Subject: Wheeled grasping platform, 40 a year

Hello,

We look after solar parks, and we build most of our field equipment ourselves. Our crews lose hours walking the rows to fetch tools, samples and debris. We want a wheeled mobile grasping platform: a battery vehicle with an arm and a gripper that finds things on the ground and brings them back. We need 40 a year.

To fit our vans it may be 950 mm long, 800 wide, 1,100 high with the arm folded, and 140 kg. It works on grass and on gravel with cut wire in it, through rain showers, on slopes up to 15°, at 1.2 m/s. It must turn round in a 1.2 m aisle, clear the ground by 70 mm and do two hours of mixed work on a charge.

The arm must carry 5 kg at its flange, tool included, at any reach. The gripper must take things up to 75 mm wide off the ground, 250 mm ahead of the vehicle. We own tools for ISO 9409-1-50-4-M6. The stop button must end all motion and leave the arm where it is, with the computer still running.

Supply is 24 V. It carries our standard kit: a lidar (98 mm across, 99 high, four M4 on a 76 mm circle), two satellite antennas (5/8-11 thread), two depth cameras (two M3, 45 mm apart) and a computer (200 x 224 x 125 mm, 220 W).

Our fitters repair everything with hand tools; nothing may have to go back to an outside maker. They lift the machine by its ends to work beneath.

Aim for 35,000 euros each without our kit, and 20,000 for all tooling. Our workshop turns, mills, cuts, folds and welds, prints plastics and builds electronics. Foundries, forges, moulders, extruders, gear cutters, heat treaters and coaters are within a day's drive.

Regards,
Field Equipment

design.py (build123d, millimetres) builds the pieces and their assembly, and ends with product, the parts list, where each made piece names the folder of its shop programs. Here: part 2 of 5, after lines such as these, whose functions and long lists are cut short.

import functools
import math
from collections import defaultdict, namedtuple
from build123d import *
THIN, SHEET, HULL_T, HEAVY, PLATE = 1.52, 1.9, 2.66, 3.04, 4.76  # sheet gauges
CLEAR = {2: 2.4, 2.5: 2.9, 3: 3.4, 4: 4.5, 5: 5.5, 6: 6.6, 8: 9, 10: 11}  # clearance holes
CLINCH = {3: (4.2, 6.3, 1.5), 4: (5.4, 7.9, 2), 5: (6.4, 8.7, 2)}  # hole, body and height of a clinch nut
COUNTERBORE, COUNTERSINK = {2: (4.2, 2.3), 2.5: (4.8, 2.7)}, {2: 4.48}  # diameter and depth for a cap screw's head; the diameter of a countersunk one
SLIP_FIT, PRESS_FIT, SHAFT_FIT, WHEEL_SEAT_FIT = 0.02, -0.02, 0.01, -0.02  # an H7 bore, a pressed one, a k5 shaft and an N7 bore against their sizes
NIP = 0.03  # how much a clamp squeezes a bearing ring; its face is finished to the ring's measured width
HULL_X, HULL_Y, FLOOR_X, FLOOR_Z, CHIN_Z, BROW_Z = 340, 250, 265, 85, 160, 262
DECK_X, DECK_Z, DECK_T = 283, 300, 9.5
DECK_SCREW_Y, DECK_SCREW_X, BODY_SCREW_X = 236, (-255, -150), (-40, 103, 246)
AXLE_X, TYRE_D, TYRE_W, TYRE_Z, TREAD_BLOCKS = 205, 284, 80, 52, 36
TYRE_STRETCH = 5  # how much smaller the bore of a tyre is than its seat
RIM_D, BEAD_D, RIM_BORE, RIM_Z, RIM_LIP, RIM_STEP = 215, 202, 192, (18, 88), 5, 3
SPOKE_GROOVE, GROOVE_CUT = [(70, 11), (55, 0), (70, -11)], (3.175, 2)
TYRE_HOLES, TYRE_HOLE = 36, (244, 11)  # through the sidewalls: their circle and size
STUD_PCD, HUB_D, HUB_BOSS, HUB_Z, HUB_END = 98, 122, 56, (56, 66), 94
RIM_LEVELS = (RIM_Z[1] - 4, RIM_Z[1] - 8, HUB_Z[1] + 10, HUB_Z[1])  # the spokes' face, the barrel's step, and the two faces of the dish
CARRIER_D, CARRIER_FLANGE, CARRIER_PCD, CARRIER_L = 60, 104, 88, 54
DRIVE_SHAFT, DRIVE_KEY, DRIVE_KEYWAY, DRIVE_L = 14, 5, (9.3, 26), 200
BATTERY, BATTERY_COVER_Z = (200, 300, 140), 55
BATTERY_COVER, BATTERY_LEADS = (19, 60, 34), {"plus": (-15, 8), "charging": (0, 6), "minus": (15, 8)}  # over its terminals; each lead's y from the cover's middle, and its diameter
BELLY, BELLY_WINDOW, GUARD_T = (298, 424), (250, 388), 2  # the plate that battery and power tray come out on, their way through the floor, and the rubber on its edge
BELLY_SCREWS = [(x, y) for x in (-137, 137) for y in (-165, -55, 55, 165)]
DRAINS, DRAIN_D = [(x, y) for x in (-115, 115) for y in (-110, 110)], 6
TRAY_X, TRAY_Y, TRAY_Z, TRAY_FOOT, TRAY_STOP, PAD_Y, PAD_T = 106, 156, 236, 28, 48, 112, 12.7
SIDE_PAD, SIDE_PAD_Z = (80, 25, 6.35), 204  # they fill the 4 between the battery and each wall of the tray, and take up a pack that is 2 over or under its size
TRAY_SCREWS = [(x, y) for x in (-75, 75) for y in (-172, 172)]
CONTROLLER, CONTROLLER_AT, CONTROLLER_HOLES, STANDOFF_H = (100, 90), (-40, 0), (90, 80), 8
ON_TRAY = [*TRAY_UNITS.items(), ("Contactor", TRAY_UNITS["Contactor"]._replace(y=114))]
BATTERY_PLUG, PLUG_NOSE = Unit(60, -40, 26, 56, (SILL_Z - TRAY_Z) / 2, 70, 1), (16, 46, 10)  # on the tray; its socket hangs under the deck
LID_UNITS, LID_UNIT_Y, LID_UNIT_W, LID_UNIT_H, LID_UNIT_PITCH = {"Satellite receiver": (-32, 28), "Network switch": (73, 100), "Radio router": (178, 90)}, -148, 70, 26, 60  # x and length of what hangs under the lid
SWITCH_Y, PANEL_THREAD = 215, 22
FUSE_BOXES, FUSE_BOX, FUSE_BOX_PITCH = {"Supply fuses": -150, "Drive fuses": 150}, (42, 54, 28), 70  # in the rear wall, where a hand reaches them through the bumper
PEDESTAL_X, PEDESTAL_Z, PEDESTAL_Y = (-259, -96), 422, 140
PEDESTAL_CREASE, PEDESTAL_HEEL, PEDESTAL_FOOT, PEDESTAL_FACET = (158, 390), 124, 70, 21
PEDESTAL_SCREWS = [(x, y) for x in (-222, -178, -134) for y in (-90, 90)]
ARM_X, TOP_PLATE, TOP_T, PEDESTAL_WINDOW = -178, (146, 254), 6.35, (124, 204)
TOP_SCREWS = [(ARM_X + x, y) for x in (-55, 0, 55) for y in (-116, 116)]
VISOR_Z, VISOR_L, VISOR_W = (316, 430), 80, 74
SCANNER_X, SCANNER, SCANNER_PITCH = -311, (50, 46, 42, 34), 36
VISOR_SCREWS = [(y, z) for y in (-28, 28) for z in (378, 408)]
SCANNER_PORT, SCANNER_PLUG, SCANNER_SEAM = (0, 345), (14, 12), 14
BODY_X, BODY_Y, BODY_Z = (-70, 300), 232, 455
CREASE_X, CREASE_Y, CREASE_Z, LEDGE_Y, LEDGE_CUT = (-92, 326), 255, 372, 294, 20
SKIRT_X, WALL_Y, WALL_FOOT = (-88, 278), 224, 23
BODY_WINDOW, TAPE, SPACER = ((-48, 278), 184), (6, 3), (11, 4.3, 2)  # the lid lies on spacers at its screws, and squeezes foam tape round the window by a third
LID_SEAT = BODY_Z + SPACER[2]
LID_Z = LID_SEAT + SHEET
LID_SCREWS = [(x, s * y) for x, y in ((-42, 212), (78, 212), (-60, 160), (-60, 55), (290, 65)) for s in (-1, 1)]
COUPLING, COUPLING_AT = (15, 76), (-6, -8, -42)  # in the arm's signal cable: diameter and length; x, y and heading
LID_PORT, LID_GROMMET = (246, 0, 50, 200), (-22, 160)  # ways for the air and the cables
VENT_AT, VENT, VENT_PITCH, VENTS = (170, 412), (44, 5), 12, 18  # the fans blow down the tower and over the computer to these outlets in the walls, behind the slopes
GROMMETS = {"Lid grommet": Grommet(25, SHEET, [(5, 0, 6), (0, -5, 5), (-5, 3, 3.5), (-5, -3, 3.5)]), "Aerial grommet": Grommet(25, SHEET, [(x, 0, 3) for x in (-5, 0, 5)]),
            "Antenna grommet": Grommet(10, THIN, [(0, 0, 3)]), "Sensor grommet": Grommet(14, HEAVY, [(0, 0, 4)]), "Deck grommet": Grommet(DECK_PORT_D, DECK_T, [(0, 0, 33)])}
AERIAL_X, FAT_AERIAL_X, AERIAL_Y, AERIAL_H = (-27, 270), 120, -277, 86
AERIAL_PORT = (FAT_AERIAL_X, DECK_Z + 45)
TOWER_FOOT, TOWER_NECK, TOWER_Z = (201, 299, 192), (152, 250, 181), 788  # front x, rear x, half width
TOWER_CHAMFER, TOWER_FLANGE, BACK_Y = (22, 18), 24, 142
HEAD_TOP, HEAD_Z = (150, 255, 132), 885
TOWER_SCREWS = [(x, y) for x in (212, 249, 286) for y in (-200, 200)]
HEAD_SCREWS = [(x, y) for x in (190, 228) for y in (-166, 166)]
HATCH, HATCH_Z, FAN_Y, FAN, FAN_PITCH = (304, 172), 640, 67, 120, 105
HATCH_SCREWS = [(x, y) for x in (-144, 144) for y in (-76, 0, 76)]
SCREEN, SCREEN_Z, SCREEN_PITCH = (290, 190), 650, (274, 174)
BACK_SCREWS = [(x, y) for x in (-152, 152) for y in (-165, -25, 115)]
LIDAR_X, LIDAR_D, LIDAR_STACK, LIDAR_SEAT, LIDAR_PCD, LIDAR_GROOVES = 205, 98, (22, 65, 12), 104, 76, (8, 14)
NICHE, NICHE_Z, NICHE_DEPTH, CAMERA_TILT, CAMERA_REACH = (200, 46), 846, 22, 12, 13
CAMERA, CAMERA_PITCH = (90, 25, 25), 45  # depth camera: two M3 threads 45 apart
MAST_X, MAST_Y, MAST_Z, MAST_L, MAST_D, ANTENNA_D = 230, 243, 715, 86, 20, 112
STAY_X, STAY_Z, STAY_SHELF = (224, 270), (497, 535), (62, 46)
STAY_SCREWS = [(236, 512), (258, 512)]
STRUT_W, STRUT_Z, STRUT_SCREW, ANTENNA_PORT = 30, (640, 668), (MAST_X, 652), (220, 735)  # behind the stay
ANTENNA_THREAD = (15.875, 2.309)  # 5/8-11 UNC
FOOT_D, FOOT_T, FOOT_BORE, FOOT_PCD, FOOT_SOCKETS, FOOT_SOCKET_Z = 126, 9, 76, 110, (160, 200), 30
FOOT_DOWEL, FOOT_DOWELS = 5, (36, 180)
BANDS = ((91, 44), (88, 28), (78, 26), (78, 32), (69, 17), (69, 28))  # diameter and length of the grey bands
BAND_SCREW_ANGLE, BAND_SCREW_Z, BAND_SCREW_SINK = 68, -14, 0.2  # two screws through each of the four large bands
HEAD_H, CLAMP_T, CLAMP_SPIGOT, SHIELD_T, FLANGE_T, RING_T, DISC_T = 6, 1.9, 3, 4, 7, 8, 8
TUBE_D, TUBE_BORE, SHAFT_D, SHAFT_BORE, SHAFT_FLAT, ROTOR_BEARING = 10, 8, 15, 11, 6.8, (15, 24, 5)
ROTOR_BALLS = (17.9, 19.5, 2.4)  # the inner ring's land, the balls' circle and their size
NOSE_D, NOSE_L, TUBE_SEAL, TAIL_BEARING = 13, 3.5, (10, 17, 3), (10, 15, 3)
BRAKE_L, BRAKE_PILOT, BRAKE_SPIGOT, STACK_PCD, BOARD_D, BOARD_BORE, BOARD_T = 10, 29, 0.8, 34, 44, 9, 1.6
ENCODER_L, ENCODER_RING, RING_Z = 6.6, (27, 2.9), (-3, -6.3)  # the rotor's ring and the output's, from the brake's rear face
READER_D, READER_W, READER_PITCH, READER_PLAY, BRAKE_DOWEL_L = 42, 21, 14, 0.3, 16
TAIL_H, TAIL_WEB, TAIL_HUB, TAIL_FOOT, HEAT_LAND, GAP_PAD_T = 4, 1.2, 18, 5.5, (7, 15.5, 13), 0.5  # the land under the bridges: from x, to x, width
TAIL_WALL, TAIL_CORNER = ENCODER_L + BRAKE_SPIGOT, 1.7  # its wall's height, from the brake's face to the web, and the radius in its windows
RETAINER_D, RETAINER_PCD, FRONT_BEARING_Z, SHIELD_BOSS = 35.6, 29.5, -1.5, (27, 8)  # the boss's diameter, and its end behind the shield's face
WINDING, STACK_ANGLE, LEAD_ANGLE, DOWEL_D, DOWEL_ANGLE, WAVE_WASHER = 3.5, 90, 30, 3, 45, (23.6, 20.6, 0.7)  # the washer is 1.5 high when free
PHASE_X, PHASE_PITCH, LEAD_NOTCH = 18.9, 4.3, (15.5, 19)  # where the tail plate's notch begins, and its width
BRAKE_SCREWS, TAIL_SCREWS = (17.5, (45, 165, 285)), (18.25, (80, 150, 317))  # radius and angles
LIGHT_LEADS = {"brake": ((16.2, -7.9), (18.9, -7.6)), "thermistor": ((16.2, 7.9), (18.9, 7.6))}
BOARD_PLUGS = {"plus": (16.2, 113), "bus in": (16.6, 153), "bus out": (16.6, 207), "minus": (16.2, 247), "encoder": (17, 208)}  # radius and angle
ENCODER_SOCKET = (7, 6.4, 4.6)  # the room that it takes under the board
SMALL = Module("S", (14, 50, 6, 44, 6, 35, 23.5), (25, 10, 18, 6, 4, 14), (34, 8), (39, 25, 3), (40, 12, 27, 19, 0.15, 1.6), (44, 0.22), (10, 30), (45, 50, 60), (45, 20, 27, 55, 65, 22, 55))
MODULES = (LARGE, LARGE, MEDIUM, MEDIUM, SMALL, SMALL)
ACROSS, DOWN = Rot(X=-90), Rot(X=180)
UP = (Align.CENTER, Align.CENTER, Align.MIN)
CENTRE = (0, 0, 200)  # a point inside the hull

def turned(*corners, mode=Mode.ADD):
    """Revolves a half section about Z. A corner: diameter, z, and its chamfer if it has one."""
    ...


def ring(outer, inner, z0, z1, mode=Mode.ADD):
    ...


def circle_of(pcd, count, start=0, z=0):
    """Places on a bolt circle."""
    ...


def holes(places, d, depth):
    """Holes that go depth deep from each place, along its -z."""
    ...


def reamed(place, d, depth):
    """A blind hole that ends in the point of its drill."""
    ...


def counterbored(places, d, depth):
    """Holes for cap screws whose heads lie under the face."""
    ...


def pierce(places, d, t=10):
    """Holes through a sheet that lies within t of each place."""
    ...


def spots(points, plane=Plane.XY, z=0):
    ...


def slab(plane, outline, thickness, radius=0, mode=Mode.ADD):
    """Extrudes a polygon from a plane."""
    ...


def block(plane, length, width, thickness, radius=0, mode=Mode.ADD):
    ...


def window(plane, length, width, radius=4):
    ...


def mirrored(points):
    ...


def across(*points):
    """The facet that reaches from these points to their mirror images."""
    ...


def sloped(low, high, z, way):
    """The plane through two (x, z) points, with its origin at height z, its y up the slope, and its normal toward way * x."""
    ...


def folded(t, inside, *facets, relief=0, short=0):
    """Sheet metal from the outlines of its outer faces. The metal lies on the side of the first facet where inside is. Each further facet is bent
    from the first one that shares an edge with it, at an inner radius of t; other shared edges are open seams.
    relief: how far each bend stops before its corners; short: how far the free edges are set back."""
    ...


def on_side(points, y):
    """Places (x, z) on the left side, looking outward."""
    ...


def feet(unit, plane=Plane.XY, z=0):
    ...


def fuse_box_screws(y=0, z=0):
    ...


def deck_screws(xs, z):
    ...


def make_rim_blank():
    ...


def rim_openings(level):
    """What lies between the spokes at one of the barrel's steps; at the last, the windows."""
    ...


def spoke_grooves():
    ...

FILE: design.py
def make_rim():
    """Four forked spokes stand on a dish, which the wheel nuts hold. Between them the barrel steps down to the windows."""
    with BuildPart() as rim:
        add(make_rim_blank())
        for level, (top, floor) in enumerate(zip(RIM_LEVELS, RIM_LEVELS[1:])):
            extrude(Pos(Z=top) * rim_openings(level), amount=top - floor, dir=(0, 0, -1), mode=Mode.SUBTRACT)
        with BuildSketch(Plane.XY.offset(RIM_LEVELS[0])):
            for a, b in (pair for groove in spoke_grooves() for pair in zip(groove, groove[1:])):
                with Locations(Pos((a + b) / 2) * Rot(Z=math.degrees(math.atan2((b - a).Y, (b - a).X)))):
                    SlotCenterToCenter((b - a).length, GROOVE_CUT[0])
        extrude(amount=-GROOVE_CUT[1], mode=Mode.SUBTRACT)
        holes(circle_of(STUD_PCD, 4, 0, RIM_LEVELS[2]), CLEAR[10], RIM_LEVELS[2] - HUB_Z[1])
    return rim.part


def make_tyre():
    half, seat, crown = TYRE_W / 2, (RIM_Z[1] - RIM_Z[0]) / 2 - RIM_LIP, TYRE_D / 2
    bore = (BEAD_D - TYRE_STRETCH) / 2
    with BuildPart() as tyre:
        with BuildSketch(Plane.XZ):
            with BuildLine():
                Polyline((RIM_D / 2 + 0.5, 1 - half), (RIM_D / 2 + 0.5, -seat), (bore, -seat), (bore, seat), (RIM_D / 2 + 0.5, seat), (RIM_D / 2 + 0.5, half - 1))
                for s in (-1, 1):
                    Line((RIM_D / 2 + 0.5, s * (half - 1)), (crown - 14, s * half))
                    TangentArc((crown, s * (half - 14)), (crown - 14, s * half), tangent=(0, s))
                Line((crown, 14 - half), (crown, half - 14))
            make_face()
        revolve(axis=Axis.Z)
        for z in (-13, 10):
            ring(TYRE_D + 2, TYRE_D - 7, z, z + 3, Mode.SUBTRACT)
        with Locations(*[place * Rot(X=20 * s) for s in (-1, 1) for place in circle_of(TYRE_D - 4, TREAD_BLOCKS, 2.5 * s, s * (half - 8))]):
            Box(16, 6, 26, mode=Mode.SUBTRACT)
        holes(circle_of(TYRE_HOLE[0], TYRE_HOLES, 0, half), TYRE_HOLE[1], TYRE_W)
    return tyre.part


def make_wheel_motor():
    face = -HULL_T
    with BuildPart() as motor:
        turned((20.1, 4), (46.9, 4, 0.5), (46.9, face), (CARRIER_FLANGE, face), (CARRIER_FLANGE, face - 8), (72, face - 8), (72, -75), (76, -75), (76, -150), (74, -150), (74, -180), (60, -180), (60, -DRIVE_L, 2),
               (0, -DRIVE_L), (0, -20.1), (20.1, -20.1))
        holes(circle_of(CARRIER_PCD, 4, 45, face), 6, 8)
    return motor.part


def make_wheel_motor_shaft():
    with BuildPart() as shaft:
        turned((0, -20), (20, -20), (20, 4), (DRIVE_SHAFT, 4), (DRIVE_SHAFT, 32, 0.5), (0, 32))
        block(Plane((6.5, 0, 9)), 5, DRIVE_KEY, 20)
    return shaft.part


# ================================================================ Power and control
def make_battery():
    with BuildPart() as battery:
        block(Plane.XY, *BATTERY, 8)
        block(Plane((BATTERY[0] / 2, BATTERY_PLUG.y, BATTERY_COVER_Z)), 2 * BATTERY_COVER[0], *BATTERY_COVER[1:], 4)
    return battery.part


def make_battery_pad():
    with BuildPart() as pad:
        block(Plane.XY, BATTERY[0] - 30, 20, PAD_T)
    return pad.part


def make_side_pad():
    with BuildPart() as pad:
        block(Plane.XY, *SIDE_PAD)
    return pad.part


def side_pad_places():
    """On the battery's sides and ends, looking outward."""
    sides = [Plane((way * BATTERY[0] / 2, y, SIDE_PAD_Z), (0, 1, 0), (way, 0, 0)) for way in (-1, 1) for y in (-75, 75)]
    ends = [Plane((0, way * BATTERY[1] / 2, z), (1, 0, 0), (0, way, 0)) for way in (-1, 1) for z in (SIDE_PAD_Z, FLOOR_Z + 25)]
    return [plane.location for plane in sides + ends]


def make_belly_plate():
    with BuildPart() as plate:
        block(Plane.XY.offset(FLOOR_Z), *BELLY, -HULL_T, 10)
        pierce(spots(BELLY_SCREWS + TRAY_SCREWS, z=FLOOR_Z), CLEAR[5])
        pierce(spots(DRAINS, z=FLOOR_Z), DRAIN_D)
    return plate.part


def controller_holes(z, at=(0, 0)):
    return spots([(at[0] + i * CONTROLLER_HOLES[0] / 2, at[1] + k * CONTROLLER_HOLES[1] / 2) for i in (-1, 1) for k in (-1, 1)], z=z)


def tray_feet():
    return [place for unit in (*[unit for _, unit in ON_TRAY], BATTERY_PLUG) for place in feet(unit, z=TRAY_Z)]


def make_battery_tray():
    foot = FLOOR_Z + SHEET
    along = lambda a, b: [(-TRAY_X, *a), (TRAY_X, *a), (TRAY_X, *b), (-TRAY_X, *b)]
    leg, toe = along((TRAY_Y, TRAY_Z), (TRAY_Y, foot)), along((TRAY_Y, foot), (TRAY_Y + TRAY_FOOT, foot))
    stops = [across((x, TRAY_Y, TRAY_Z), (x, TRAY_Y - 38, TRAY_Z - TRAY_STOP)) for x in (-TRAY_X, TRAY_X)]
    with BuildPart() as tray:
        folded(SHEET, CENTRE, along((-TRAY_Y, TRAY_Z), (TRAY_Y, TRAY_Z)), *stops, leg, mirrored(leg), toe, mirrored(toe))
        pierce(spots(TRAY_SCREWS, z=foot), CLINCH[5][0])
        pierce(tray_feet(), CLINCH[4][0])
        pierce(controller_holes(TRAY_Z, CONTROLLER_AT), CLINCH[3][0])
    return tray.part


def make_controller_board():
    with BuildPart() as board:
        block(Plane.XY, *CONTROLLER, BOARD_T)
        holes(controller_holes(BOARD_T), 3.2, BOARD_T)
    return board.part


def make_cased_unit(unit, fins=0):
    unit = unit._replace(x=0, y=0)
    with BuildPart() as case:
        block(Plane.XY, unit.length, unit.width, unit.height, 3)
        block(Plane.XY, unit.length, unit.pitch + 12, 2.5, 3)
        holes(feet(unit, z=2.5), CLEAR[4], 2.5)
        if fins:
            with Locations((0, 0, unit.height)), GridLocations(unit.length / (fins + 1), 0, fins, 1):
                Box(unit.length / (fins + 1) / 2, unit.width, 12, mode=Mode.SUBTRACT)
    return case.part


def make_battery_connector(socket):
    """A half of the connector that parts by itself as the belly plate is lowered. Its contacts and its floating insert are left out"""
    length, width, high = PLUG_NOSE
    face = Plane.XY.offset(BATTERY_PLUG.height)
    with BuildPart() as half:
        add(make_cased_unit(BATTERY_PLUG))
        if socket:
            block(face, length + 1, width + 1, -high - 1, 3, Mode.SUBTRACT)
        else:
            block(face, length, width, high, 3)
            chamfer(half.edges().group_by(Axis.Z)[-1], 2)
    return half.part


def make_fuse_box():
    """Its flange seals on the wall, and its lid comes off by a thumb screw."""
    high, wide, deep = FUSE_BOX
    with BuildPart() as case:
        block(Plane.XY, high, wide, -deep, 4)
        block(Plane.XY, high + 16, FUSE_BOX_PITCH + 12, 3, 5)
        block(Plane.XY, high + 4, wide + 4, 13, 5)
        turned((0, 13), (14, 13), (14, 19, 1), (0, 19))
        holes(fuse_box_screws(z=3), CLEAR[4], 3)
    return case.part


def lid_unit_holes(x=0, y=0, z=0):
    return spots([(x, y - LID_UNIT_PITCH / 2), (x, y + LID_UNIT_PITCH / 2)], z=z)


def make_lid_unit(length):
    with BuildPart() as case:
        block(Plane.XY, length, LID_UNIT_W, -LID_UNIT_H, 3)
        holes(lid_unit_holes(), 4, 8)
    return case.part


def make_panel_part(head_d, head_l, behind):
    """A stop button, switch or socket for a 22 hole."""
    with BuildPart() as part:
        turned((0, -behind), (PANEL_THREAD - 3, -behind), (PANEL_THREAD - 3, -14), (PANEL_THREAD, -14), (PANEL_THREAD, 0), (30, 0), (30, 4), (20, 4), (20, head_l - 10), (head_d, head_l - 10), (head_d, head_l, 3), (0, head_l))
    return part.part


def make_plug(thread, d, length):
    """A round socket or gland that screws into a wall, with its plug or cap."""
    with BuildPart() as plug:
        turned((0, -6), (thread, -6), (thread, 0), (d, 0), (d, 0.45 * length, 0.4), (d - 3, 0.45 * length), (d - 4, length, 0.4), (0, length))
    return plug.part


def make_cable_coupling():
    d, length = COUPLING
    half = [(9, 1), (12, 0.6), (12, 0.3), (d, 0.3)]
    with BuildPart() as coupling:
        turned((0, -length / 2), *[(size, -share * length / 2) for size, share in half], *[(size, share * length / 2) for size, share in half[::-1]], (0, length / 2))
    return coupling.part


# ================================================================ Pedestal
def make_pedestal():
    front, rear, (crease_y, crease_z) = PEDESTAL_X[0] + HEAVY, PEDESTAL_X[1], PEDESTAL_CREASE
    rows = [(front, PEDESTAL_Y, PEDESTAL_Z), (front + PEDESTAL_FACET, crease_y, crease_z), (front, PEDESTAL_HEEL, DECK_Z)]
    side = [[a, (rear, *a[1:]), (rear, *b[1:]), b] for a, b in zip(rows, rows[1:])]
    with BuildPart() as pedestal:
        folded(HEAVY, CENTRE, across(*side[0][:2]), *side, *map(mirrored, side))
        window(Plane((ARM_X, 0, PEDESTAL_Z)), *PEDESTAL_WINDOW, 8)
        pierce(spots(TOP_SCREWS, z=PEDESTAL_Z), CLINCH[5][0])
    return pedestal.part


def make_pedestal_foot():
    """The right one; it butts against the inner edge of the wall."""
    front, rear, wall = ARM_X - TOP_PLATE[0] / 2, ARM_X + TOP_PLATE[0] / 2, PEDESTAL_HEEL - HEAVY * math.cos(math.atan2(PEDESTAL_CREASE[0] - PEDESTAL_HEEL, PEDESTAL_CREASE[1] - DECK_Z))
    with BuildPart() as foot:
        slab(Plane.XY.offset(DECK_Z), [(front, PEDESTAL_FOOT), (rear, PEDESTAL_FOOT), (rear, wall), (front, wall)], HEAVY, 2)
        pierce(spots(PEDESTAL_SCREWS, z=DECK_Z), CLEAR[6])
    return foot.part


PEDESTAL_FRONT = Plane((PEDESTAL_X[0], 0, 0), (0, -1, 0), (-1, 0, 0))


def make_pedestal_front():
    x = PEDESTAL_X[0]
    top, heel = (x, PEDESTAL_Y + 2.5, PEDESTAL_Z), (x, PEDESTAL_HEEL + 2.5, DECK_Z + 0.5)
    corner = [top, heel, (x + PEDESTAL_FACET - 2, PEDESTAL_CREASE[0] + 1, PEDESTAL_CREASE[1])]
    with BuildPart() as front:
        folded(HEAVY, CENTRE, across(top, heel), corner, mirrored(corner))
        pierce(spots(VISOR_SCREWS, PEDESTAL_FRONT), CLINCH[4][0])
        pierce(spots([SCANNER_PORT], PEDESTAL_FRONT), GROMMETS["Sensor grommet"].hole)
    return front.part


def make_pedestal_back():
    half = [(PEDESTAL_Y, PEDESTAL_Z), PEDESTAL_CREASE, (PEDESTAL_HEEL, DECK_Z + 0.5)]
    with BuildPart() as back:
        slab(Plane.YZ.offset(PEDESTAL_X[1]), half + [(-y, z) for y, z in half[::-1]], HEAVY, 6)
    return back.part


ARM_BASE = Pos(ARM_X, 0, PEDESTAL_Z + TOP_T) * Rot(Z=180)


def make_top_plate():
    with BuildPart() as plate:
        block(Plane((ARM_X, 0, PEDESTAL_Z)), *TOP_PLATE, TOP_T, 3)
        pierce(spots(TOP_SCREWS, z=PEDESTAL_Z), CLEAR[5])
        pierce([ARM_BASE * place for place in circle_of(FOOT_PCD, 5)], 5)
        pierce([ARM_BASE * place for place in foot_dowels()], FOOT_DOWEL + PRESS_FIT)
    return plate.part


def scanner_holes(z, x=0):
    return spots([(x, -SCANNER_PITCH / 2), (x, SCANNER_PITCH / 2)], z=z)


def make_scanner_visor():
    x, y, (low, high) = PEDESTAL_X[0], VISOR_W / 2, VISOR_Z
    with BuildPart() as visor:
        folded(HULL_T, (SCANNER_X, 0, high), across((x, y, low), (x, y, high)), across((x, y, low), (x - VISOR_L, y, low)), across((x, y, high), (x - VISOR_L, y - 10, high)))
        fillet(visor.edges().filter_by(Axis.Z).group_by(Axis.X)[0], 4)
        pierce(spots(VISOR_SCREWS, PEDESTAL_FRONT), CLEAR[4])
        pierce(spots([SCANNER_PORT], PEDESTAL_FRONT), GROMMETS["Sensor grommet"].hole + 6)
        pierce(scanner_holes(low, SCANNER_X), CLEAR[3])
    return visor.part


def make_scanner_base():
    with BuildPart() as base:
        block(Plane.XY, SCANNER[0], SCANNER[0], SCANNER[1], 4)
        with BuildSketch(Plane.XY.offset(SCANNER_SEAM)):
            Rectangle(SCANNER[0] + 2, SCANNER[0] + 2)
            RectangleRounded(SCANNER[0] - 1, SCANNER[0] - 1, 3.5, mode=Mode.SUBTRACT)
        extrude(amount=0.6, mode=Mode.SUBTRACT)
        with Locations(Pos(SCANNER[0] / 2, 0, SCANNER_PORT[1] - VISOR_Z[0] - HULL_T) * Rot(Y=90)):
            Cylinder(SCANNER_PLUG[0] / 2, SCANNER_PLUG[1], align=UP)
        holes([place * DOWN for place in scanner_holes(0)], 3, 6)
    return base.part


def make_scanner_dome():
    with BuildPart() as dome:
        turned((0, SCANNER[1]), (SCANNER[2], SCANNER[1]), (SCANNER[2] - 3, SCANNER[1] + SCANNER[3], 2), (0, SCANNER[1] + SCANNER[3]))
    return dome.part


# ================================================================ Body
def aerial_places(xs):
    return spots([(x, AERIAL_Y) for x in xs], z=CREASE_Z)


def make_body_shell():
    top, crease = [(x, BODY_Y, BODY_Z) for x in BODY_X], [(x, CREASE_Y, CREASE_Z) for x in CREASE_X]
    side = [*top, *crease[::-1]]
    ledge = [*crease, (CREASE_X[1] - LEDGE_CUT / 2, LEDGE_Y, CREASE_Z), (CREASE_X[0] + LEDGE_CUT, LEDGE_Y, CREASE_Z)]
    ends = [across(a, b) for a, b in zip(top, crease)] + [across(crease[0], (SKIRT_X[0], WALL_Y, DECK_Z + 2))]
    (front, rear), half = BODY_WINDOW
    with BuildPart() as shell:
        folded(SHEET, CENTRE, across(*top), side, mirrored(side), ledge, mirrored(ledge), *ends)
        window(Plane(((front + rear) / 2, 0, BODY_Z)), rear - front, 2 * half)
        pierce(spots(LID_SCREWS + TOWER_SCREWS, z=BODY_Z), CLINCH[4][0], 4)
        pierce(aerial_places(AERIAL_X + (FAT_AERIAL_X,)), CLEAR[8], 4)
    return shell.part


def make_body_skirt():
    """Closes the body under its rear crease."""
    plane = sloped((SKIRT_X[1] - 3, DECK_Z + SHEET), (CREASE_X[1] - 3, CREASE_Z), DECK_Z + TAPE[1], 1)
    length = math.hypot(CREASE_X[1] - 3 - plane.origin.X, CREASE_Z - plane.origin.Z) - 0.5
    with BuildPart() as skirt:
        slab(plane, [(-WALL_Y, 0), (WALL_Y, 0), (CREASE_Y - 4, length), (4 - CREASE_Y, length)], SHEET, 2)
    return skirt.part


def make_body_wall(side):
    """Carries the shell on the deck."""
    y, foot, top = side * WALL_Y, DECK_Z + SHEET, BODY_Z - SHEET
    front, rear = SKIRT_X[0] + 3, SKIRT_X[1] - 3
    outline = [(front, y, foot), (rear, y, foot), (CREASE_X[1] - 3, y, CREASE_Z), (BODY_X[1] - 5, y, top), (BODY_X[0] + 5, y, top), (CREASE_X[0] + 3, y, CREASE_Z)]
    with BuildPart() as wall:
        folded(SHEET, CENTRE, outline, [*outline[:2], (rear, y + side * WALL_FOOT, foot), (front, y + side * WALL_FOOT, foot)])
        pierce(deck_screws(BODY_SCREW_X, foot), CLEAR[5], 4)
        with BuildSketch(Plane(on_side([VENT_AT], -y)[0])):
            with GridLocations(VENT_PITCH, 0, VENTS, 1):
                SlotOverall(*VENT, rotation=90)
        extrude(amount=2 * SHEET, both=True, mode=Mode.SUBTRACT)
        if side < 0:
            pierce(on_side([AERIAL_PORT], WALL_Y), GROMMETS["Aerial grommet"].hole)  # aerial leads
    return wall.part


def make_body_lid():
    """Its tail closes the foot of the tower."""
    half = [(BODY_X[0] + 1, BODY_Y - 1), (TOWER_FOOT[1], BODY_Y - 1), *[corner[:2] for corner in FOOT_CORNERS[1:]]]
    with BuildPart() as lid:
        slab(Plane.XY.offset(LID_SEAT), half + [(x, -y) for x, y in half[::-1]], SHEET, 3)
        pierce(spots(LID_SCREWS + TOWER_SCREWS, z=LID_Z) + [place for x, _ in LID_UNITS.values() for place in lid_unit_holes(x, LID_UNIT_Y, LID_Z)], CLEAR[4])
        window(Plane((*LID_PORT[:2], LID_Z)), *LID_PORT[2:], 10)
        pierce(spots([LID_GROMMET], z=LID_Z), GROMMETS["Lid grommet"].hole)
    return lid.part


def make_lid_gasket():
    (front, rear), half = BODY_WINDOW
    middle = Plane(((front + rear) / 2, 0, BODY_Z))
    with BuildPart() as gasket:
        block(middle, rear - front + 2 * TAPE[0], 2 * (half + TAPE[0]), TAPE[1], 4 + TAPE[0])
        window(middle, rear - front, 2 * half)
    return gasket.part


def make_lid_spacer():
    with BuildPart() as spacer:
        ring(*SPACER[:2], 0, SPACER[2])
    return spacer.part


def make_port_edging():
    """Guards the cables from the edge of the lid's port, and keeps out water that runs under the tower."""
    length, width = LID_PORT[2:]
    with BuildPart() as edging:
        block(Plane.XY.offset(-SHEET), length, width, SHEET, 10)
        for z, high in ((0, 4), (-SHEET, -2)):
            block(Plane.XY.offset(z), length + 8, width + 8, high, 14)
        window(Plane.XY, length - 4, width - 4, 8)
    return edging.part


def make_aerial(fat=False):
    """The fat one's top is sunk within a rim; a stub has a round cap above a seam."""
    top, seam = AERIAL_H - 2, AERIAL_H - 11
    whip = [(38, 0), (38, top, 1), (32, top), (31, top - 1), (0, top - 1)] if fat else [(27, 0), (27, 10), (20, 20), (12, 26), (10.5, seam, 0.5), (9, seam), (11, seam + 1), (11, AERIAL_H), (0, AERIAL_H)]
    with BuildPart() as aerial:
        turned((0, -10), (8, -10), (8, 0), *whip)
        if not fat:
            fillet(aerial.edges().sort_by(Axis.Z)[-1], 4)
    return aerial.part

# ================================================================ Tower
def tower_corners(level, z):
    """The front corner, the side's end and the chamfer's end at one height, on the right."""
    front, rear, y = level
    return [(front, y, z), (rear, y, z), (rear + TOWER_CHAMFER[0], y - TOWER_CHAMFER[1], z)]


FOOT_CORNERS, NECK_CORNERS, TOP_CORNERS = tower_corners(TOWER_FOOT, LID_Z + THIN), tower_corners(TOWER_NECK, TOWER_Z), tower_corners(HEAD_TOP, HEAD_Z)
TOWER_FRONT = sloped(FOOT_CORNERS[0][::2], NECK_CORNERS[0][::2], HATCH_Z, -1)
TOWER_BACK = sloped(FOOT_CORNERS[2][::2], NECK_CORNERS[2][::2], SCREEN_Z, 1)
HEAD_FRONT = sloped(NECK_CORNERS[0][::2], TOP_CORNERS[0][::2], NICHE_Z, -1)
CAMERA_SEAT = HEAD_FRONT.location * Pos(Z=CAMERA_REACH) * Rot(X=CAMERA_TILT)
NICHE_PORT = Pos(-CAMERA[0] / 2 - 25, 6, HEAVY - SHEET - NICHE_DEPTH)
IN_TOWER = (220, 0, TOWER_Z - 20)


def tower_side(side, x, z, out=0):
    """A place on the tower's side wall, looking outward."""
    (_, y0, z0), (_, y1, z1) = FOOT_CORNERS[0], NECK_CORNERS[0]
    return Plane((x, side * (y0 + (y1 - y0) * (z - z0) / (z1 - z0)), z), (-side, 0, 0), (0, side * (z1 - z0), y0 - y1)).location * Pos(Z=out)


def between(low, high):
    """The side and the chamfer between two heights."""
    return [[low[k], low[k + 1], high[k + 1], high[k]] for k in (0, 1)]


def neck_flange(corners):
    (front, y, z), (rear, _, _), _ = corners
    return [(front, y, z), (rear, y, z), (rear - 4, y - TOWER_FLANGE, z), (front + TOWER_FLANGE, y - TOWER_FLANGE, z)]


def make_tower_front():
    low, high = [TOWER_FRONT.to_local_coords(Vector(corners[0])) for corners in (FOOT_CORNERS, NECK_CORNERS)]
    with BuildPart() as front:
        slab(TOWER_FRONT, [(low.X, low.Y), (-low.X, low.Y), (-high.X, high.Y - 0.3), (high.X, high.Y - 0.3)], -THIN)
        window(TOWER_FRONT, HATCH[0] - 34, HATCH[1] - 30)
        pierce(spots(HATCH_SCREWS, TOWER_FRONT), CLINCH[3][0], 4)
    return front.part


def make_tower_side(side):
    """Side, chamfer, back flange, foot and neck. It is welded behind the front plate."""
    low, high = [[(corners[0][0] - THIN / TOWER_FRONT.z_dir.X, *corners[0][1:]), *corners[1:]] for corners in (FOOT_CORNERS, NECK_CORNERS)]
    (front, y, z), (rear, _, _), _ = low
    foot = [(front, y, z), (rear, y, z), (rear, y + TOWER_FLANGE - 3, z), (front, y + TOWER_FLANGE - 3, z)]
    facets = [*between(low, high), [low[2], high[2], (high[2][0], BACK_Y, high[2][2]), (low[2][0], BACK_Y, low[2][2])], foot, neck_flange(high)]
    with BuildPart() as wall:
        folded(THIN, IN_TOWER, *(facets if side > 0 else map(mirrored, facets)))
        pierce(spots(BACK_SCREWS, TOWER_BACK), CLINCH[3][0], 4)
        pierce([tower_side(side, x, z) for x, z in (*STAY_SCREWS, STRUT_SCREW)], CLINCH[4][0], 4)
        pierce(spots(TOWER_SCREWS, z=LID_Z) + spots(HEAD_SCREWS, z=TOWER_Z), CLEAR[4], 4)
        pierce([tower_side(side, *ANTENNA_PORT)], GROMMETS["Antenna grommet"].hole, 4)  # antenna lead
    return wall.part


def fan_screws(plane=Plane.XY, z=0, x=0):
    return spots([(x + i * FAN_PITCH / 2, k * FAN_PITCH / 2) for i in (-1, 1) for k in (-1, 1)], plane, z)


def make_fan_hatch():
    with BuildPart() as hatch:
        block(Plane.XY, *HATCH, THIN, 4)
        pierce(spots(HATCH_SCREWS), CLEAR[3])
        for x in (-FAN_Y, FAN_Y):
            pierce([Pos(x, 0)], FAN - 6)
            pierce(fan_screws(x=x), CLEAR[4])
    return hatch.part


def make_fan():
    with BuildPart() as fan:
        block(Plane.XY, FAN, FAN, -25, 6)
        ring(FAN - 5, 44, -25, 0, Mode.SUBTRACT)
        with Locations(*circle_of(FAN / 2 + 20, 4, 45, -23.5)):
            Box(42, 4, 3)
        with Locations(*[place * Rot(X=35) for place in circle_of(77, 7, 0, -11)]):
            Box(35, 26, 1.2)
        holes(fan_screws(), 4.3, 25)
    return fan.part


def make_fan_guard():
    with BuildPart() as guard:
        block(Plane.XY, FAN + 2, FAN + 2, 10, 3)
        holes([Pos(Z=7)], FAN - 8, 7)
        for d in range(32, FAN - 4, 16):
            ring(d, d - 9, 7, 10, Mode.SUBTRACT)
        with Locations(Pos(Z=7) * Rot(Z=45), Pos(Z=7) * Rot(Z=-45), Pos(Z=7), Pos(Z=7) * Rot(Z=90)):
            Box(FAN - 4, 3, 3, align=UP)
        holes(fan_screws(z=10), CLEAR[4], 10)
        holes(fan_screws(z=10), 8.5, 4)
    return guard.part


def screen_screws(z):
    return spots([(i * SCREEN_PITCH[0] / 2, k * SCREEN_PITCH[1] / 2) for i in (-1, 1) for k in (-1, 1)], z=z)


def make_tower_back():
    low, high = [TOWER_BACK.to_local_coords(Vector(corner)) for corner in (FOOT_CORNERS[2], NECK_CORNERS[2])]
    with BuildPart() as back:
        slab(Plane.XY, [(2 - low.X, low.Y), (low.X - 2, low.Y), (high.X - 2, high.Y - 1), (2 - high.X, high.Y - 1)], THIN, 3)
        window(Plane.XY, SCREEN[0] - 28, SCREEN[1] - 28)
        pierce(spots(BACK_SCREWS) + screen_screws(0), CLEAR[3])
    return back.part


def make_screen():
    with BuildPart() as screen:
        block(Plane.XY, *SCREEN, 7, 5)
        block(Plane.XY, SCREEN[0] - 30, SCREEN[1] - 30, -20, 5)
        block(Plane.XY.offset(6.5), SCREEN[0] - 28, SCREEN[1] - 34, 1, mode=Mode.SUBTRACT)
        holes([place * DOWN for place in screen_screws(0)], 3, 5.5)
    return screen.part


def niche_outline(grow=0):
    (length, high), cut = (NICHE[0] / 2 + grow, NICHE[1] / 2 + grow), 16
    return [(-length, -high), (length, -high), (length, high - cut), (length - cut, high), (cut - length, high), (-length, high - cut)]


def lidar_holes(z, x=0):
    return [Pos(x, 0) * place for place in circle_of(LIDAR_PCD, 4, 45, z)]


def make_tower_head():
    side = [*between(NECK_CORNERS, TOP_CORNERS), neck_flange(NECK_CORNERS)]
    with BuildPart() as head:
        folded(SHEET, IN_TOWER, across(*TOP_CORNERS), across(TOP_CORNERS[0], NECK_CORNERS[0]), across(TOP_CORNERS[2], NECK_CORNERS[2]), *side, *map(mirrored, side), relief=1.5, short=0.7)
        slab(HEAD_FRONT.offset(-5), niche_outline(), 10, 2, Mode.SUBTRACT)
        pierce(spots(HEAD_SCREWS, z=TOWER_Z), CLINCH[4][0], 4)
        pierce(lidar_holes(HEAD_Z, LIDAR_X), CLEAR[4])
        pierce([Pos(LIDAR_X, 0, HEAD_Z)], 24)
    return head.part


def camera_holes(z=0):
    return spots([(-CAMERA_PITCH / 2, 0), (CAMERA_PITCH / 2, 0)], z=z)


def make_camera_niche():
    """Lines the head's window, and holds the depth camera on a tilted boss."""
    seat = Pos(Z=CAMERA_REACH) * Rot(X=CAMERA_TILT)
    with BuildPart() as niche:
        slab(Plane.XY.offset(-SHEET), niche_outline(8), -2.5, 4)
        slab(Plane.XY.offset(-SHEET), niche_outline(2.5), -NICHE_DEPTH, 3)
        slab(Plane.XY, niche_outline(), HEAVY - SHEET - NICHE_DEPTH, 2, Mode.SUBTRACT)
        block(Plane(seat), CAMERA_PITCH + 18, 18, -CAMERA_REACH - NICHE_DEPTH - 3, 3)
        holes([seat * place for place in camera_holes()], CLEAR[3], 6)
        holes([seat * place for place in camera_holes(-6)], 7, 60)
        holes([NICHE_PORT], GROMMETS["Sensor grommet"].hole, HEAVY)  # passes the camera's plug
    return niche.part


def make_camera_case():
    with BuildPart() as case:
        with BuildSketch():
            SlotOverall(*CAMERA[:2])
        extrude(amount=CAMERA[2])
        fillet(case.edges().group_by(Axis.Z)[0], 3)
        with BuildSketch(Plane.XY.offset(CAMERA[2])):
            SlotOverall(CAMERA[0] - 4, CAMERA[1] - 4)
        extrude(amount=-2, mode=Mode.SUBTRACT)
        holes([place * DOWN for place in camera_holes()], 3, 5)
    return case.part


def make_camera_glass():
    with BuildPart() as glass:
        with BuildSketch(Plane.XY.offset(CAMERA[2] - 2)):
            SlotOverall(CAMERA[0] - 4, CAMERA[1] - 4)
        extrude(amount=2)
        holes(spots([(-32, 0), (-17, 0), (12, 0), (32, 0)], z=CAMERA[2]), 9, 0.8)
    return glass.part


def make_lidar_seat():
    with BuildPart() as seat:
        block(Plane.XY, LIDAR_SEAT, LIDAR_SEAT, PLATE, 4)
        pierce(lidar_holes(0), CLEAR[4])
        pierce([Pos()], 24)
    return seat.part


def make_lidar_part(level):
    """The base (0), window (1) or cap (2) of the lidar."""
    low, d = sum(LIDAR_STACK[:level]), LIDAR_D - 2 * (level == 1)
    with BuildPart() as part:
        turned((0, low), (d, low), (d, low + LIDAR_STACK[level], *[1.5] * (level != 1)), (0, low + LIDAR_STACK[level]))
        if level == 0:
            holes([place * DOWN for place in lidar_holes(0)], 4, 8)
            for z in LIDAR_GROOVES:
                ring(d + 2, d - 1.2, z, z + 1, Mode.SUBTRACT)
    return part.part


def make_antenna_stay(side):
    low, knee = [[tuple(tower_side(side, x, z, SHEET).position) for x in STAY_X] for z in STAY_Z]
    outer, inner = [[(MAST_X + s * STAY_SHELF[0] / 2, side * (MAST_Y + k * STAY_SHELF[1] / 2), MAST_Z) for s in (-1, 1)] for k in (1, -1)]
    cheeks = [[a, b, (c[0], c[1] + 8 * side, MAST_Z - 34)] for a, b, c in zip(knee, outer, inner)]
    web = Plane(knee[0], (1, 0, 0), (Vector(outer[0]) - Vector(knee[0])).cross(Vector(1, 0, 0)))
    middle = [(Vector(a) + Vector(b)) / 2 for a, b in (knee, outer)]
    with BuildPart() as stay:
        folded(SHEET, IN_TOWER, [*knee, *outer[::-1]], [*low, *knee[::-1]], [*outer, *inner[::-1]], *cheeks)
        pierce([tower_side(side, x, z) for x, z in STAY_SCREWS], CLEAR[4], 4)
        pierce([Pos(MAST_X, side * MAST_Y, MAST_Z)], CLEAR[8], 4)
        key_way = web.intersect(Axis(Plane(tower_side(side, *STRUT_SCREW)).origin, Plane(tower_side(side, *STRUT_SCREW)).z_dir))  # to the strut's screw
        for centre, d in ((middle[0] + (middle[1] - middle[0]) * 0.3, 24), (key_way, 14)):
            pierce([Plane(centre, (1, 0, 0), web.z_dir).location], d, 4)
    return stay.part


def make_antenna_strut():
    """The right one. It props the stay's shelf on the tower, and the mast's screw holds it there."""
    xs, top = (MAST_X - STRUT_W / 2, MAST_X + STRUT_W / 2), MAST_Z - SHEET
    edges = [[tuple(tower_side(1, x, z).position) for x in xs] for z in STRUT_Z] + [[(x, MAST_Y + y, top) for x in xs] for y in (-STAY_SHELF[1] / 2, 12)]
    with BuildPart() as strut:
        folded(HULL_T, (MAST_X, MAST_Y, STRUT_Z[0]), *[[*a, *b[::-1]] for a, b in zip(edges, edges[1:])])
        pierce([tower_side(1, *STRUT_SCREW)], CLEAR[4], 4)
        pierce([Pos(MAST_X, MAST_Y, top)], CLEAR[8], 4)
    return strut.part


def make_antenna_mast():
    with BuildPart() as mast:
        turned((0, 0), (MAST_D, 0, 0.5), (MAST_D, MAST_L, 0.5), (12.5, MAST_L), (12.5, MAST_L + 4), (ANTENNA_THREAD[0], MAST_L + 4), (ANTENNA_THREAD[0], MAST_L + 16, 1.5), (0, MAST_L + 16))
        holes([DOWN], 8, 18)
    return mast.part


def make_antenna():
    r = ANTENNA_D / 2
    with BuildPart() as antenna:
        with BuildSketch(Plane.XZ):
            with BuildLine():
                Polyline((0, 30), (0, 18), (ANTENNA_THREAD[0] / 2, 18), (ANTENNA_THREAD[0] / 2, 0), (14, 0), (r - 6, 7), (r, 12))
                Spline((r, 12), (0.7 * r, 24), (0, 30), tangents=[(0, 1), (-1, 0)])
            make_face()
        revolve(axis=Axis.Z)
        with Locations((-30, 0, -18)):
            Cylinder(6, 24, align=UP)  # coaxial socket
    return antenna.part


# ================================================================ Joint modules but for their bands
def mount_holes(m, z):
    return [Rot(Z=angle) * Pos(m.pcd / 2, 0, z) for angle in range(30, 360, m.mount_step) if angle != 180]


def tie_holes(m, z):
    return circle_of(m.pcd, 2, 0, z)


def output_holes(m, z):
    return circle_of(m.output_pcd, 6, 30, z)


def boss_holes(m, z=0):
    """Where the flexspline is screwed on, as far as can be from the output's holes."""
    return circle_of(m.boss_pcd, m.boss_screws, 7.5 * (m.boss_screws == 8), z)


def spline_holes(m, z=0):
    return circle_of(m.spline_pcd, m.spline_screws, 0, z)


BOARD_TURN = Rot(Z=LEAD_ANGLE) * DOWN  # the board's parts look away from the motor


def lead_ways(m):
    """Where the three phases and the thermistor's leads leave the winding, in the board's x and y; their holes; and the x at which they reach the board."""
    d = m.lead_d + 0.5
    return [(m.lead_x, k * PHASE_PITCH, d, PHASE_X) for k in (-1, 0, 1)] + [(m.lead_x, PHASE_PITCH + d / 2 + 2, 2, sum(x for x, _ in LIGHT_LEADS["thermistor"]) / 2)]


def on_rear(z, place):
    """A place that is given as on the driver board, on a face at z that looks to the rear."""
    return Pos(Z=z) * BOARD_TURN * place


def rear_screws(pattern, z):
    r, angles = pattern
    return [on_rear(z, Rot(Z=angle) * Pos(r, 0)) for angle in angles]


def reader_dowel(z):
    """It clocks brake and reader to the motor housing."""
    return on_rear(z, board_plug("encoder"))


def reader_screws(z):
    return [reader_dowel(z) * Pos(-0.8, side * READER_PITCH / 2) for side in (-1, 1)]


def board_plug(name):
    r, angle = BOARD_PLUGS[name]
    return Rot(Z=angle) * Pos(r, 0)


def socket_room(z, depth=ENCODER_SOCKET[2]):
    """For the board's encoder socket, from the board's underside at z."""
    block(Plane(Pos(Z=z) * BOARD_TURN * board_plug("encoder")), *ENCODER_SOCKET[:2], -depth, TAIL_CORNER, Mode.SUBTRACT)


def seat_dowel(m, z):
    """Clocks a module in its seat."""
    return circle_of(m.pcd, 1, DOWEL_ANGLE, z)[0]


def stack_holes(z):
    return circle_of(STACK_PCD, 3, STACK_ANGLE, z)


def band_screws(m, d):
    return [] if m is SMALL else [place * Rot(Y=90) for place in circle_of(d, 2, BAND_SCREW_ANGLE, BAND_SCREW_Z)]


def make_joint_band(joint):
    """The grey band of a joint. Its inner flange clamps the output bearing and carries the seal."""
    m, (d, length) = MODULES[joint], BANDS[joint]
    with BuildPart() as band:
        turned((m.head_d + 7, -HEAD_H), (m.head_d + 7, -3, 0.3), (m.d + 0.2, -3), (m.d + 0.2, 0), (d, 0, 0.4), (d, -length, 0.4), (m.d + 0.2, -length, 0.4), (m.d + 0.2, -HEAD_H))
        holes(mount_holes(m, -3) + tie_holes(m, -3), CLEAR[3], 3)
        for place in band_screws(m, d):
            with Locations(place):
                CounterSinkHole(CLEAR[2] / 2, COUNTERSINK[2] / 2 + BAND_SCREW_SINK, (d - m.d) / 2 + 1, 90)
    return band.part


def make_gear_housing(m):
    seat, neck, bore, ledge = m.gear_z + m.spline_w, m.teeth_d + 3, m.spline + SLIP_FIT, m.bearing_z + NIP
    with BuildPart() as housing:
        turned((bore, -HEAD_H, 0.4), (m.d, -HEAD_H, 0.4), (m.d, m.split_z, 0.3), (bore, m.split_z, 0.4), (bore, seat), (neck, seat), (neck, m.cup_z - 1), (m.race_d + 4, m.cup_z - 1),
               (m.race_d + 4, ledge), (bore, ledge))
        holes(mount_holes(m, -HEAD_H) + tie_holes(m, -HEAD_H), CLEAR[3], -HEAD_H - m.split_z)
        holes([place * DOWN for place in spline_holes(m, seat)], 3, 12.5)
        for place in band_screws(m, m.d):
            holes([place], 2, 4.6)
    return housing.part


def make_output_flange(m):
    hub, end = m.bore - SLIP_FIT, m.bearing_z + CLAMP_SPIGOT
    with BuildPart() as flange:
        turned((TUBE_D + PRESS_FIT, 0, 0.3), (m.head_d, 0, 0.5), (m.head_d, -HEAD_H), (hub, -HEAD_H), (hub, end, 0.5), (TUBE_D + PRESS_FIT, end, 0.3))
        holes(output_holes(m, 0), m.output_m, 9)
        reamed(Pos(m.dowel_r, 0), DOWEL_D + PRESS_FIT, 4)
        holes(boss_holes(m), m.boss_m, -end)
    return flange.part


def make_bearing_clamp(m):
    """Passes the torque from the flexspline to the output flange; its lip holds the bearing's inner ring. A flexspline with a wide bore is centred on its pilot, the others on the cable tube."""
    hub, bore, pilot = m.bore - SLIP_FIT, TUBE_D + 0.3, m.boss_bore - SLIP_FIT
    tail = [(pilot, -CLAMP_T), (pilot, -CLAMP_T - 2, 0.3), (bore, -CLAMP_T - 2)] if pilot > bore else [(bore, -CLAMP_T)]
    with BuildPart() as clamp:
        turned((bore, CLAMP_SPIGOT), (hub, CLAMP_SPIGOT, 0.5), (hub, NIP), (m.head_d, NIP), (m.head_d, -CLAMP_T), *tail)
        holes(boss_holes(m, CLAMP_SPIGOT), CLEAR[m.boss_m], CLAMP_SPIGOT + CLAMP_T)
    return clamp.part


def make_cable_tube(m, stock=0):
    """Ground, and pressed into the output flange: its nose centres the next link, a seal runs on it, and its tail turns the output encoder in a bearing of its own."""
    d, end = TUBE_D + 2 * stock, m.tail_z - TAIL_BEARING[2]
    with BuildPart() as tube:
        turned((TUBE_BORE, 3, 0.3), (d, 3, 0.4 + stock), (d, end, 0.4 + stock), (TUBE_BORE, end, 0.3))
    return tube.part


def retainer_holes(z=0):
    return circle_of(RETAINER_PCD, 3, 15, z)


def make_bearing_shield(m):
    """Clamps the circular spline, and centres the motor housing. The front rotor bearing lies between its lip and the retainer, and takes the reducer's thrust both ways."""
    outer, (boss, end), recess = ROTOR_BEARING[1] - SHAFT_FIT, SHIELD_BOSS, RETAINER_D + 0.4
    floor, lip = FRONT_BEARING_Z - NIP, FRONT_BEARING_Z - ROTOR_BEARING[2]
    with BuildPart() as shield:
        turned((recess, 0, 0.3), (m.spline, 0, 0.3), (m.spline, -SHIELD_T, 0.3), (boss, -SHIELD_T), (boss, -end, 0.3), (outer - 3, -end), (outer - 3, lip), (outer, lip), (outer, floor, 0.3), (recess, floor))
        holes(spline_holes(m), CLEAR[3], SHIELD_T)
        holes(retainer_holes(floor), 2, SHIELD_T + floor)
    return shield.part


def make_bearing_retainer():
    with BuildPart() as retainer:
        ring(RETAINER_D, ROTOR_BEARING[1] - 3, 0, THIN)
        with Locations(*retainer_holes(THIN)):
            CounterSinkHole(CLEAR[2] / 2, COUNTERSINK[2] / 2, THIN, 90)
    return retainer.part


def rotor_flats(m):
    """From where to where the flats for the wave generator and the brake run."""
    return (m.gear_z, m.nose_z + NOSE_L), (m.back_z - 3.8, m.brake_z + RING_Z[0])


def flat(z0, z1, mode, play=0):
    """The flat on a rotor shaft, or its mate in a bore."""
    block(Plane((SHAFT_FLAT + 0.6 + play, 0, z0)), 1.2, 8, z1 - z0, mode=mode)


def make_rotor_shaft(m):
    front, top, collar, seat = m.gear_z + FRONT_BEARING_Z - ROTOR_BEARING[2], m.stack_z + m.stack, m.stack_z - 1.5, m.rotor_bore - 0.06
    d, tip, end = SHAFT_D + SHAFT_FIT, m.nose_z + NOSE_L, m.brake_z + RING_Z[0]
    with BuildPart() as shaft:
        turned((SHAFT_BORE, tip), (NOSE_D, tip, 0.3), (NOSE_D, m.nose_z), (d, m.nose_z, 0.4), (d, front), (SHAFT_D + 2.5, front), (SHAFT_D + 2.5, top), (seat, top, 0.4), (seat, m.stack_z), (m.rotor_bore + 3, m.stack_z),
               (m.rotor_bore + 3, collar), (SHAFT_D + 2.5, collar), (SHAFT_D + 2.5, m.floor_z), (d, m.floor_z), (d, end, 0.4), (SHAFT_BORE, end))
        for span in rotor_flats(m):
            flat(*span, Mode.SUBTRACT)
    return shaft.part


def make_seal_carrier():
    """Pressed on the rotor shaft's nose, where it holds the wave generator on. Its seal keeps the grease out of the hollow shaft."""
    bore, (_, seat, wide) = NOSE_D + PRESS_FIT, TUBE_SEAL
    with BuildPart() as carrier:
        turned((bore, 0, 0.3), (seat + 4, 0, 0.3), (seat + 4, NOSE_L + wide + 1, 0.3), (seat, NOSE_L + wide + 1, 0.4), (seat, NOSE_L + 0.5), (bore, NOSE_L + 0.5))
    return carrier.part


def make_motor_housing(m):
    """The rear rotor bearing slides in its seat, against a wave washer."""
    outer, ledge, bore = ROTOR_BEARING[1] + SLIP_FIT, m.floor_z - ROTOR_BEARING[2] - WAVE_WASHER[2], m.spline + SLIP_FIT
    recess, tail, can, seat = m.gear_z - SHIELD_T - 2, ledge - 1, m.can_d - 0.06, m.stator_d + 0.06
    with BuildPart() as housing:
        turned((bore, m.split_z, 0.3), (m.d, m.split_z, 0.3), (m.d, m.seat_z, 0.3), (can, m.seat_z), (can, m.back_z, 0.8), (BRAKE_PILOT, m.back_z), (BRAKE_PILOT, tail, 0.4), (outer - 4, tail), (outer - 4, ledge),
               (outer, ledge), (outer, m.floor_z, 0.3), (m.stator_d - 2, m.floor_z), (m.stator_d - 2, m.stack_z), (seat, m.stack_z), (seat, recess, 0.5), (bore, recess))
        holes(mount_holes(m, m.split_z), CLEAR[3], FLANGE_T)
        holes(tie_holes(m, m.split_z), 3, FLANGE_T)
        holes([seat_dowel(m, m.split_z)], DOWEL_D + PRESS_FIT, FLANGE_T)
        holes(rear_screws(BRAKE_SCREWS, m.back_z), 2.5, m.floor_z - m.back_z)
        holes([reader_dowel(m.back_z)], DOWEL_D + PRESS_FIT, m.floor_z - m.back_z)
        for x, y, d, _ in lead_ways(m):
            holes([on_rear(m.back_z, Pos(x, y))], d, m.floor_z - m.back_z)
    return housing.part


def make_tail_blank():
    bore, seat, top = BRAKE_PILOT, TAIL_BEARING[1] - SHAFT_FIT, -TAIL_H
    with BuildPart() as blank:
        turned((seat, 0, 0.3), (bore, 0), (bore, TAIL_WALL, 0.3), (BOARD_D, TAIL_WALL, 0.3), (BOARD_D, top), (TAIL_BEARING[1] - 2, top), (TAIL_BEARING[1] - 2, -TAIL_BEARING[2]), (seat, -TAIL_BEARING[2]))
    return blank.part


def make_tail_plate():
    """A cup over the encoder, which centres the cable tube in it. The driver board stands on its three feet and gives its heat to the land;
    the thick wall leads that heat to the brake's steel body and on into the motor housing, with heat paste on both faces."""
    (_, end, wide), high = HEAT_LAND, TAIL_H - TAIL_WEB
    with BuildPart() as plate:
        add(make_tail_blank())
        with BuildSketch(mode=Mode.PRIVATE) as island:
            Circle(TAIL_HUB / 2)
            Rectangle(end, wide, align=(Align.MIN, Align.CENTER))
            fillet([v for v in island.vertices() if 0 < v.X < end - 1], 1.6)
        holes([Pos(Z=-TAIL_WEB)], BOARD_D, high)
        extrude(Pos(Z=-TAIL_WEB) * BOARD_TURN * island.sketch, amount=high - GAP_PAD_T, dir=(0, 0, -1))
        holes([Pos()], TAIL_BEARING[1] - SHAFT_FIT, TAIL_BEARING[2])
        holes([Pos()], TAIL_BEARING[1] - 2, TAIL_H)
        with Locations(*stack_holes(-TAIL_H)):
            Cylinder(TAIL_FOOT / 2, high, align=UP)
        holes([place * DOWN for place in stack_holes(-TAIL_H)], 2.5, TAIL_H + 2)
        counterbored(rear_screws(TAIL_SCREWS, -TAIL_WEB), 2.5, TAIL_WEB + TAIL_WALL)
        block(Plane(on_rear(TAIL_WALL, Pos(LEAD_NOTCH[0] + 5, 0))), 10, LEAD_NOTCH[1], TAIL_WALL + TAIL_H, TAIL_CORNER, Mode.SUBTRACT)
        block(Plane(reader_dowel(TAIL_WALL)), 18, READER_W + 2 * READER_PLAY, TAIL_WALL, mode=Mode.SUBTRACT)
        socket_room(-TAIL_H, TAIL_H)
    return plate.part


def make_gap_pad():
    """Squeezed by a fifth between the land and the board."""
    start, end, wide = HEAT_LAND
    with BuildPart() as pad:
        block(Plane(((start + end) / 2, 0, 0)), end - start, wide, GAP_PAD_T / 0.8)
    return pad.part


def make_driver_board():
    """Its x points to the motor's leads."""
    with BuildPart() as board:
        ring(BOARD_D, BOARD_BORE, 0, BOARD_T)
        holes(circle_of(STACK_PCD, 3, STACK_ANGLE - LEAD_ANGLE, BOARD_T), 2.7, BOARD_T)
        holes([Pos(PHASE_X, k * PHASE_PITCH, BOARD_T) for k in (-1, 0, 1)], 1.75, BOARD_T)
        for terminal, d in (("plus", 3.2), ("minus", 4.3)):
            holes([board_plug(terminal) * Pos(Z=BOARD_T)], d, BOARD_T)
    return board.part


def make_circular_spline(m):
    with BuildPart() as spline:
        turned((m.teeth_d + 1, 0), (m.spline, 0, 0.3), (m.spline, m.spline_w, 0.4), (m.teeth_d + 1, m.spline_w))
        holes(spline_holes(m, m.spline_w), 3.5, m.spline_w)
    return spline.part


def make_flexspline(m):
    rim, bore, end, eye = m.teeth_d + 0.6, m.teeth_d - 1, 0.5 - m.cup_l, m.boss_bore + SLIP_FIT
    with BuildPart() as cup:
        turned((eye, 0), (m.boss_d, 0), (m.boss_d, -0.8), (rim, -0.8, 0.8), (rim, end), (bore, end), (bore, -1.6, 0.4), (m.boss_d, -1.6), (m.boss_d, -3), (eye, -3))
        holes(boss_holes(m), m.boss_m + 0.5, 3)
    return cup.part


def make_wave_generator(m):
    """Its hub bears on the front rotor bearing's inner ring."""
    with BuildPart() as cam:
        turned((SHAFT_D - SHAFT_FIT, FRONT_BEARING_Z, 0.3), (SHAFT_D + 2.5, FRONT_BEARING_Z), (SHAFT_D + 2.5, 0.5), (m.teeth_d - 1.2, 0.5), (m.teeth_d - 1.2, m.spline_w - 0.5, 0.3), (SHAFT_D - SHAFT_FIT, m.spline_w - 0.5))
        flat(0.5, m.spline_w - 0.5, Mode.ADD, SLIP_FIT)
        ring(m.teeth_d - 4, m.teeth_d - 9, m.spline_w - 1.5, m.spline_w, Mode.SUBTRACT)  # ball track of the flexible bearing
    return cam.part


def make_plain_ring(outer, inner, width):
    """A bearing ring, seal, washer or magnet ring."""
    with BuildPart() as plain:
        ring(outer, inner, 0, width)
    return plain.part


def make_rotor_race(outer):
    """A ring of a rotor bearing."""
    (bore, d, width), (land, track, ball), play = ROTOR_BEARING, ROTOR_BALLS, 0.05 * outer
    back, face, crest, low, high = (d if outer else bore), land + 10 * play, track + ball + 2 * play, (width - ball) / 2 - play, (width + ball) / 2 + play
    with BuildPart() as race:
        turned((back, 0), (back, width), (face, width), (face, high), (crest, high, 0.7), (crest, low, 0.7), (face, low), (face, 0))
    return race.part


def make_outer_race(m):
    return make_plain_ring(m.spline, m.race_d + 0.3, m.bearing_w)


def make_inner_race(m):
    return make_plain_ring(m.race_d - 0.3, m.bore, m.bearing_w)


def make_lip_seal(outer, inner, width):
    """As sold: 0.2 larger than its bore, with a lip 0.4 smaller than its shaft."""
    with BuildPart() as seal:
        turned((outer + 0.2, 0, 0.3), (outer + 0.2, width), (inner + 1, width), (inner - 0.4, 0.4 * width), (inner + 1, 0))
    return seal.part


def make_output_seal(m):
    return make_lip_seal(m.head_d + 7, m.head_d, 2.5)


def make_stator(m):
    outer, inner = m.stator_d - 3.2, m.gap_d + 2.6
    with BuildPart() as stator:
        ring(m.stator_d, m.gap_d, 0, m.stack)
        turned((inner, -WINDING, 1), (outer, -WINDING, 1), (outer, m.stack + WINDING, 1), (inner, m.stack + WINDING, 1))
        with Locations(*circle_of(m.gap_d, 12, 0, m.stack / 2)):
            Box(2, 1.6, m.stack, mode=Mode.SUBTRACT)  # slot mouths
    return stator.part


def make_rotor(m):
    with BuildPart() as rotor:
        ring(m.gap_d - 1.2, m.rotor_bore, 0, m.stack)
        with Locations(*circle_of(m.gap_d - 1.2, 10, 0, m.stack / 2)):
            Box(3, 0.8, m.stack, mode=Mode.SUBTRACT)  # between the magnets
    return rotor.part


def brake_threads():
    """For the tail plate and the reader: size, places and depth."""
    return [(2.5, rear_screws(TAIL_SCREWS, BRAKE_SPIGOT - BRAKE_L), 5.5), (2, reader_screws(BRAKE_SPIGOT - BRAKE_L), 4.5)]


def make_brake_body(m):
    """It has its own three screws on the motor housing's pilot, and its spigot centres reader and tail plate. The motor's leads bend toward the board in its slots."""
    face = BRAKE_SPIGOT - BRAKE_L
    with BuildPart() as body:
        turned((BRAKE_PILOT + 0.05, 0, 0.3), (m.brake_d, 0), (m.brake_d, face, 0.5), (BRAKE_PILOT - 0.05, face), (BRAKE_PILOT - 0.05, -BRAKE_L, 0.3), (20, -BRAKE_L), (20, -6.4), (BRAKE_PILOT + 0.05, -6.4))
        counterbored(rear_screws(BRAKE_SCREWS, face), 2.5, -face)
        holes([reader_dowel(face)], DOWEL_D + SLIP_FIT, -face)
        for d, places, depth in brake_threads():
            holes(places, d, depth)
        with BuildSketch(Plane(BOARD_TURN)):
            for x, y, d, end in lead_ways(m):
                with Locations(((3 * x + end) / 4, y)):
                    SlotCenterToCenter(abs(end - x) / 2, d)
        extrude(amount=-face, mode=Mode.SUBTRACT)
    return body.part


def make_brake_disc():
    """It floats on the shaft's flat, between that flat's shoulder and the rotor's encoder ring."""
    bore, end = SHAFT_D + 0.05, 0.1 - BRAKE_L
    with BuildPart() as disc:
        turned((bore, -4, 0.3), (BRAKE_PILOT - 1, -4), (BRAKE_PILOT - 1, -6.2), (19, -6.2), (19, end), (bore, end))
        flat(end, -4, Mode.ADD, SLIP_FIT)
    return disc.part


def make_encoder_reader():
    """A read head with a chip beside each magnet ring. Its header stands in a recess, under the driver board's socket; the pins are left out"""
    top = READER_PLAY - ENCODER_L
    with BuildPart() as reader:
        turned((BRAKE_PILOT, BRAKE_SPIGOT, 0.3), (READER_D, BRAKE_SPIGOT), (READER_D, top, 0.3), (BRAKE_PILOT, top))
        block(Plane(reader_dowel(BRAKE_SPIGOT)), 18, READER_W, TAIL_WALL, mode=Mode.INTERSECT)
        counterbored(reader_screws(top), 2, TAIL_WALL)
        holes([reader_dowel(BRAKE_SPIGOT) * DOWN], DOWEL_D + SLIP_FIT, 4.5)
        socket_room(-ENCODER_L - TAIL_H)
    return reader.part
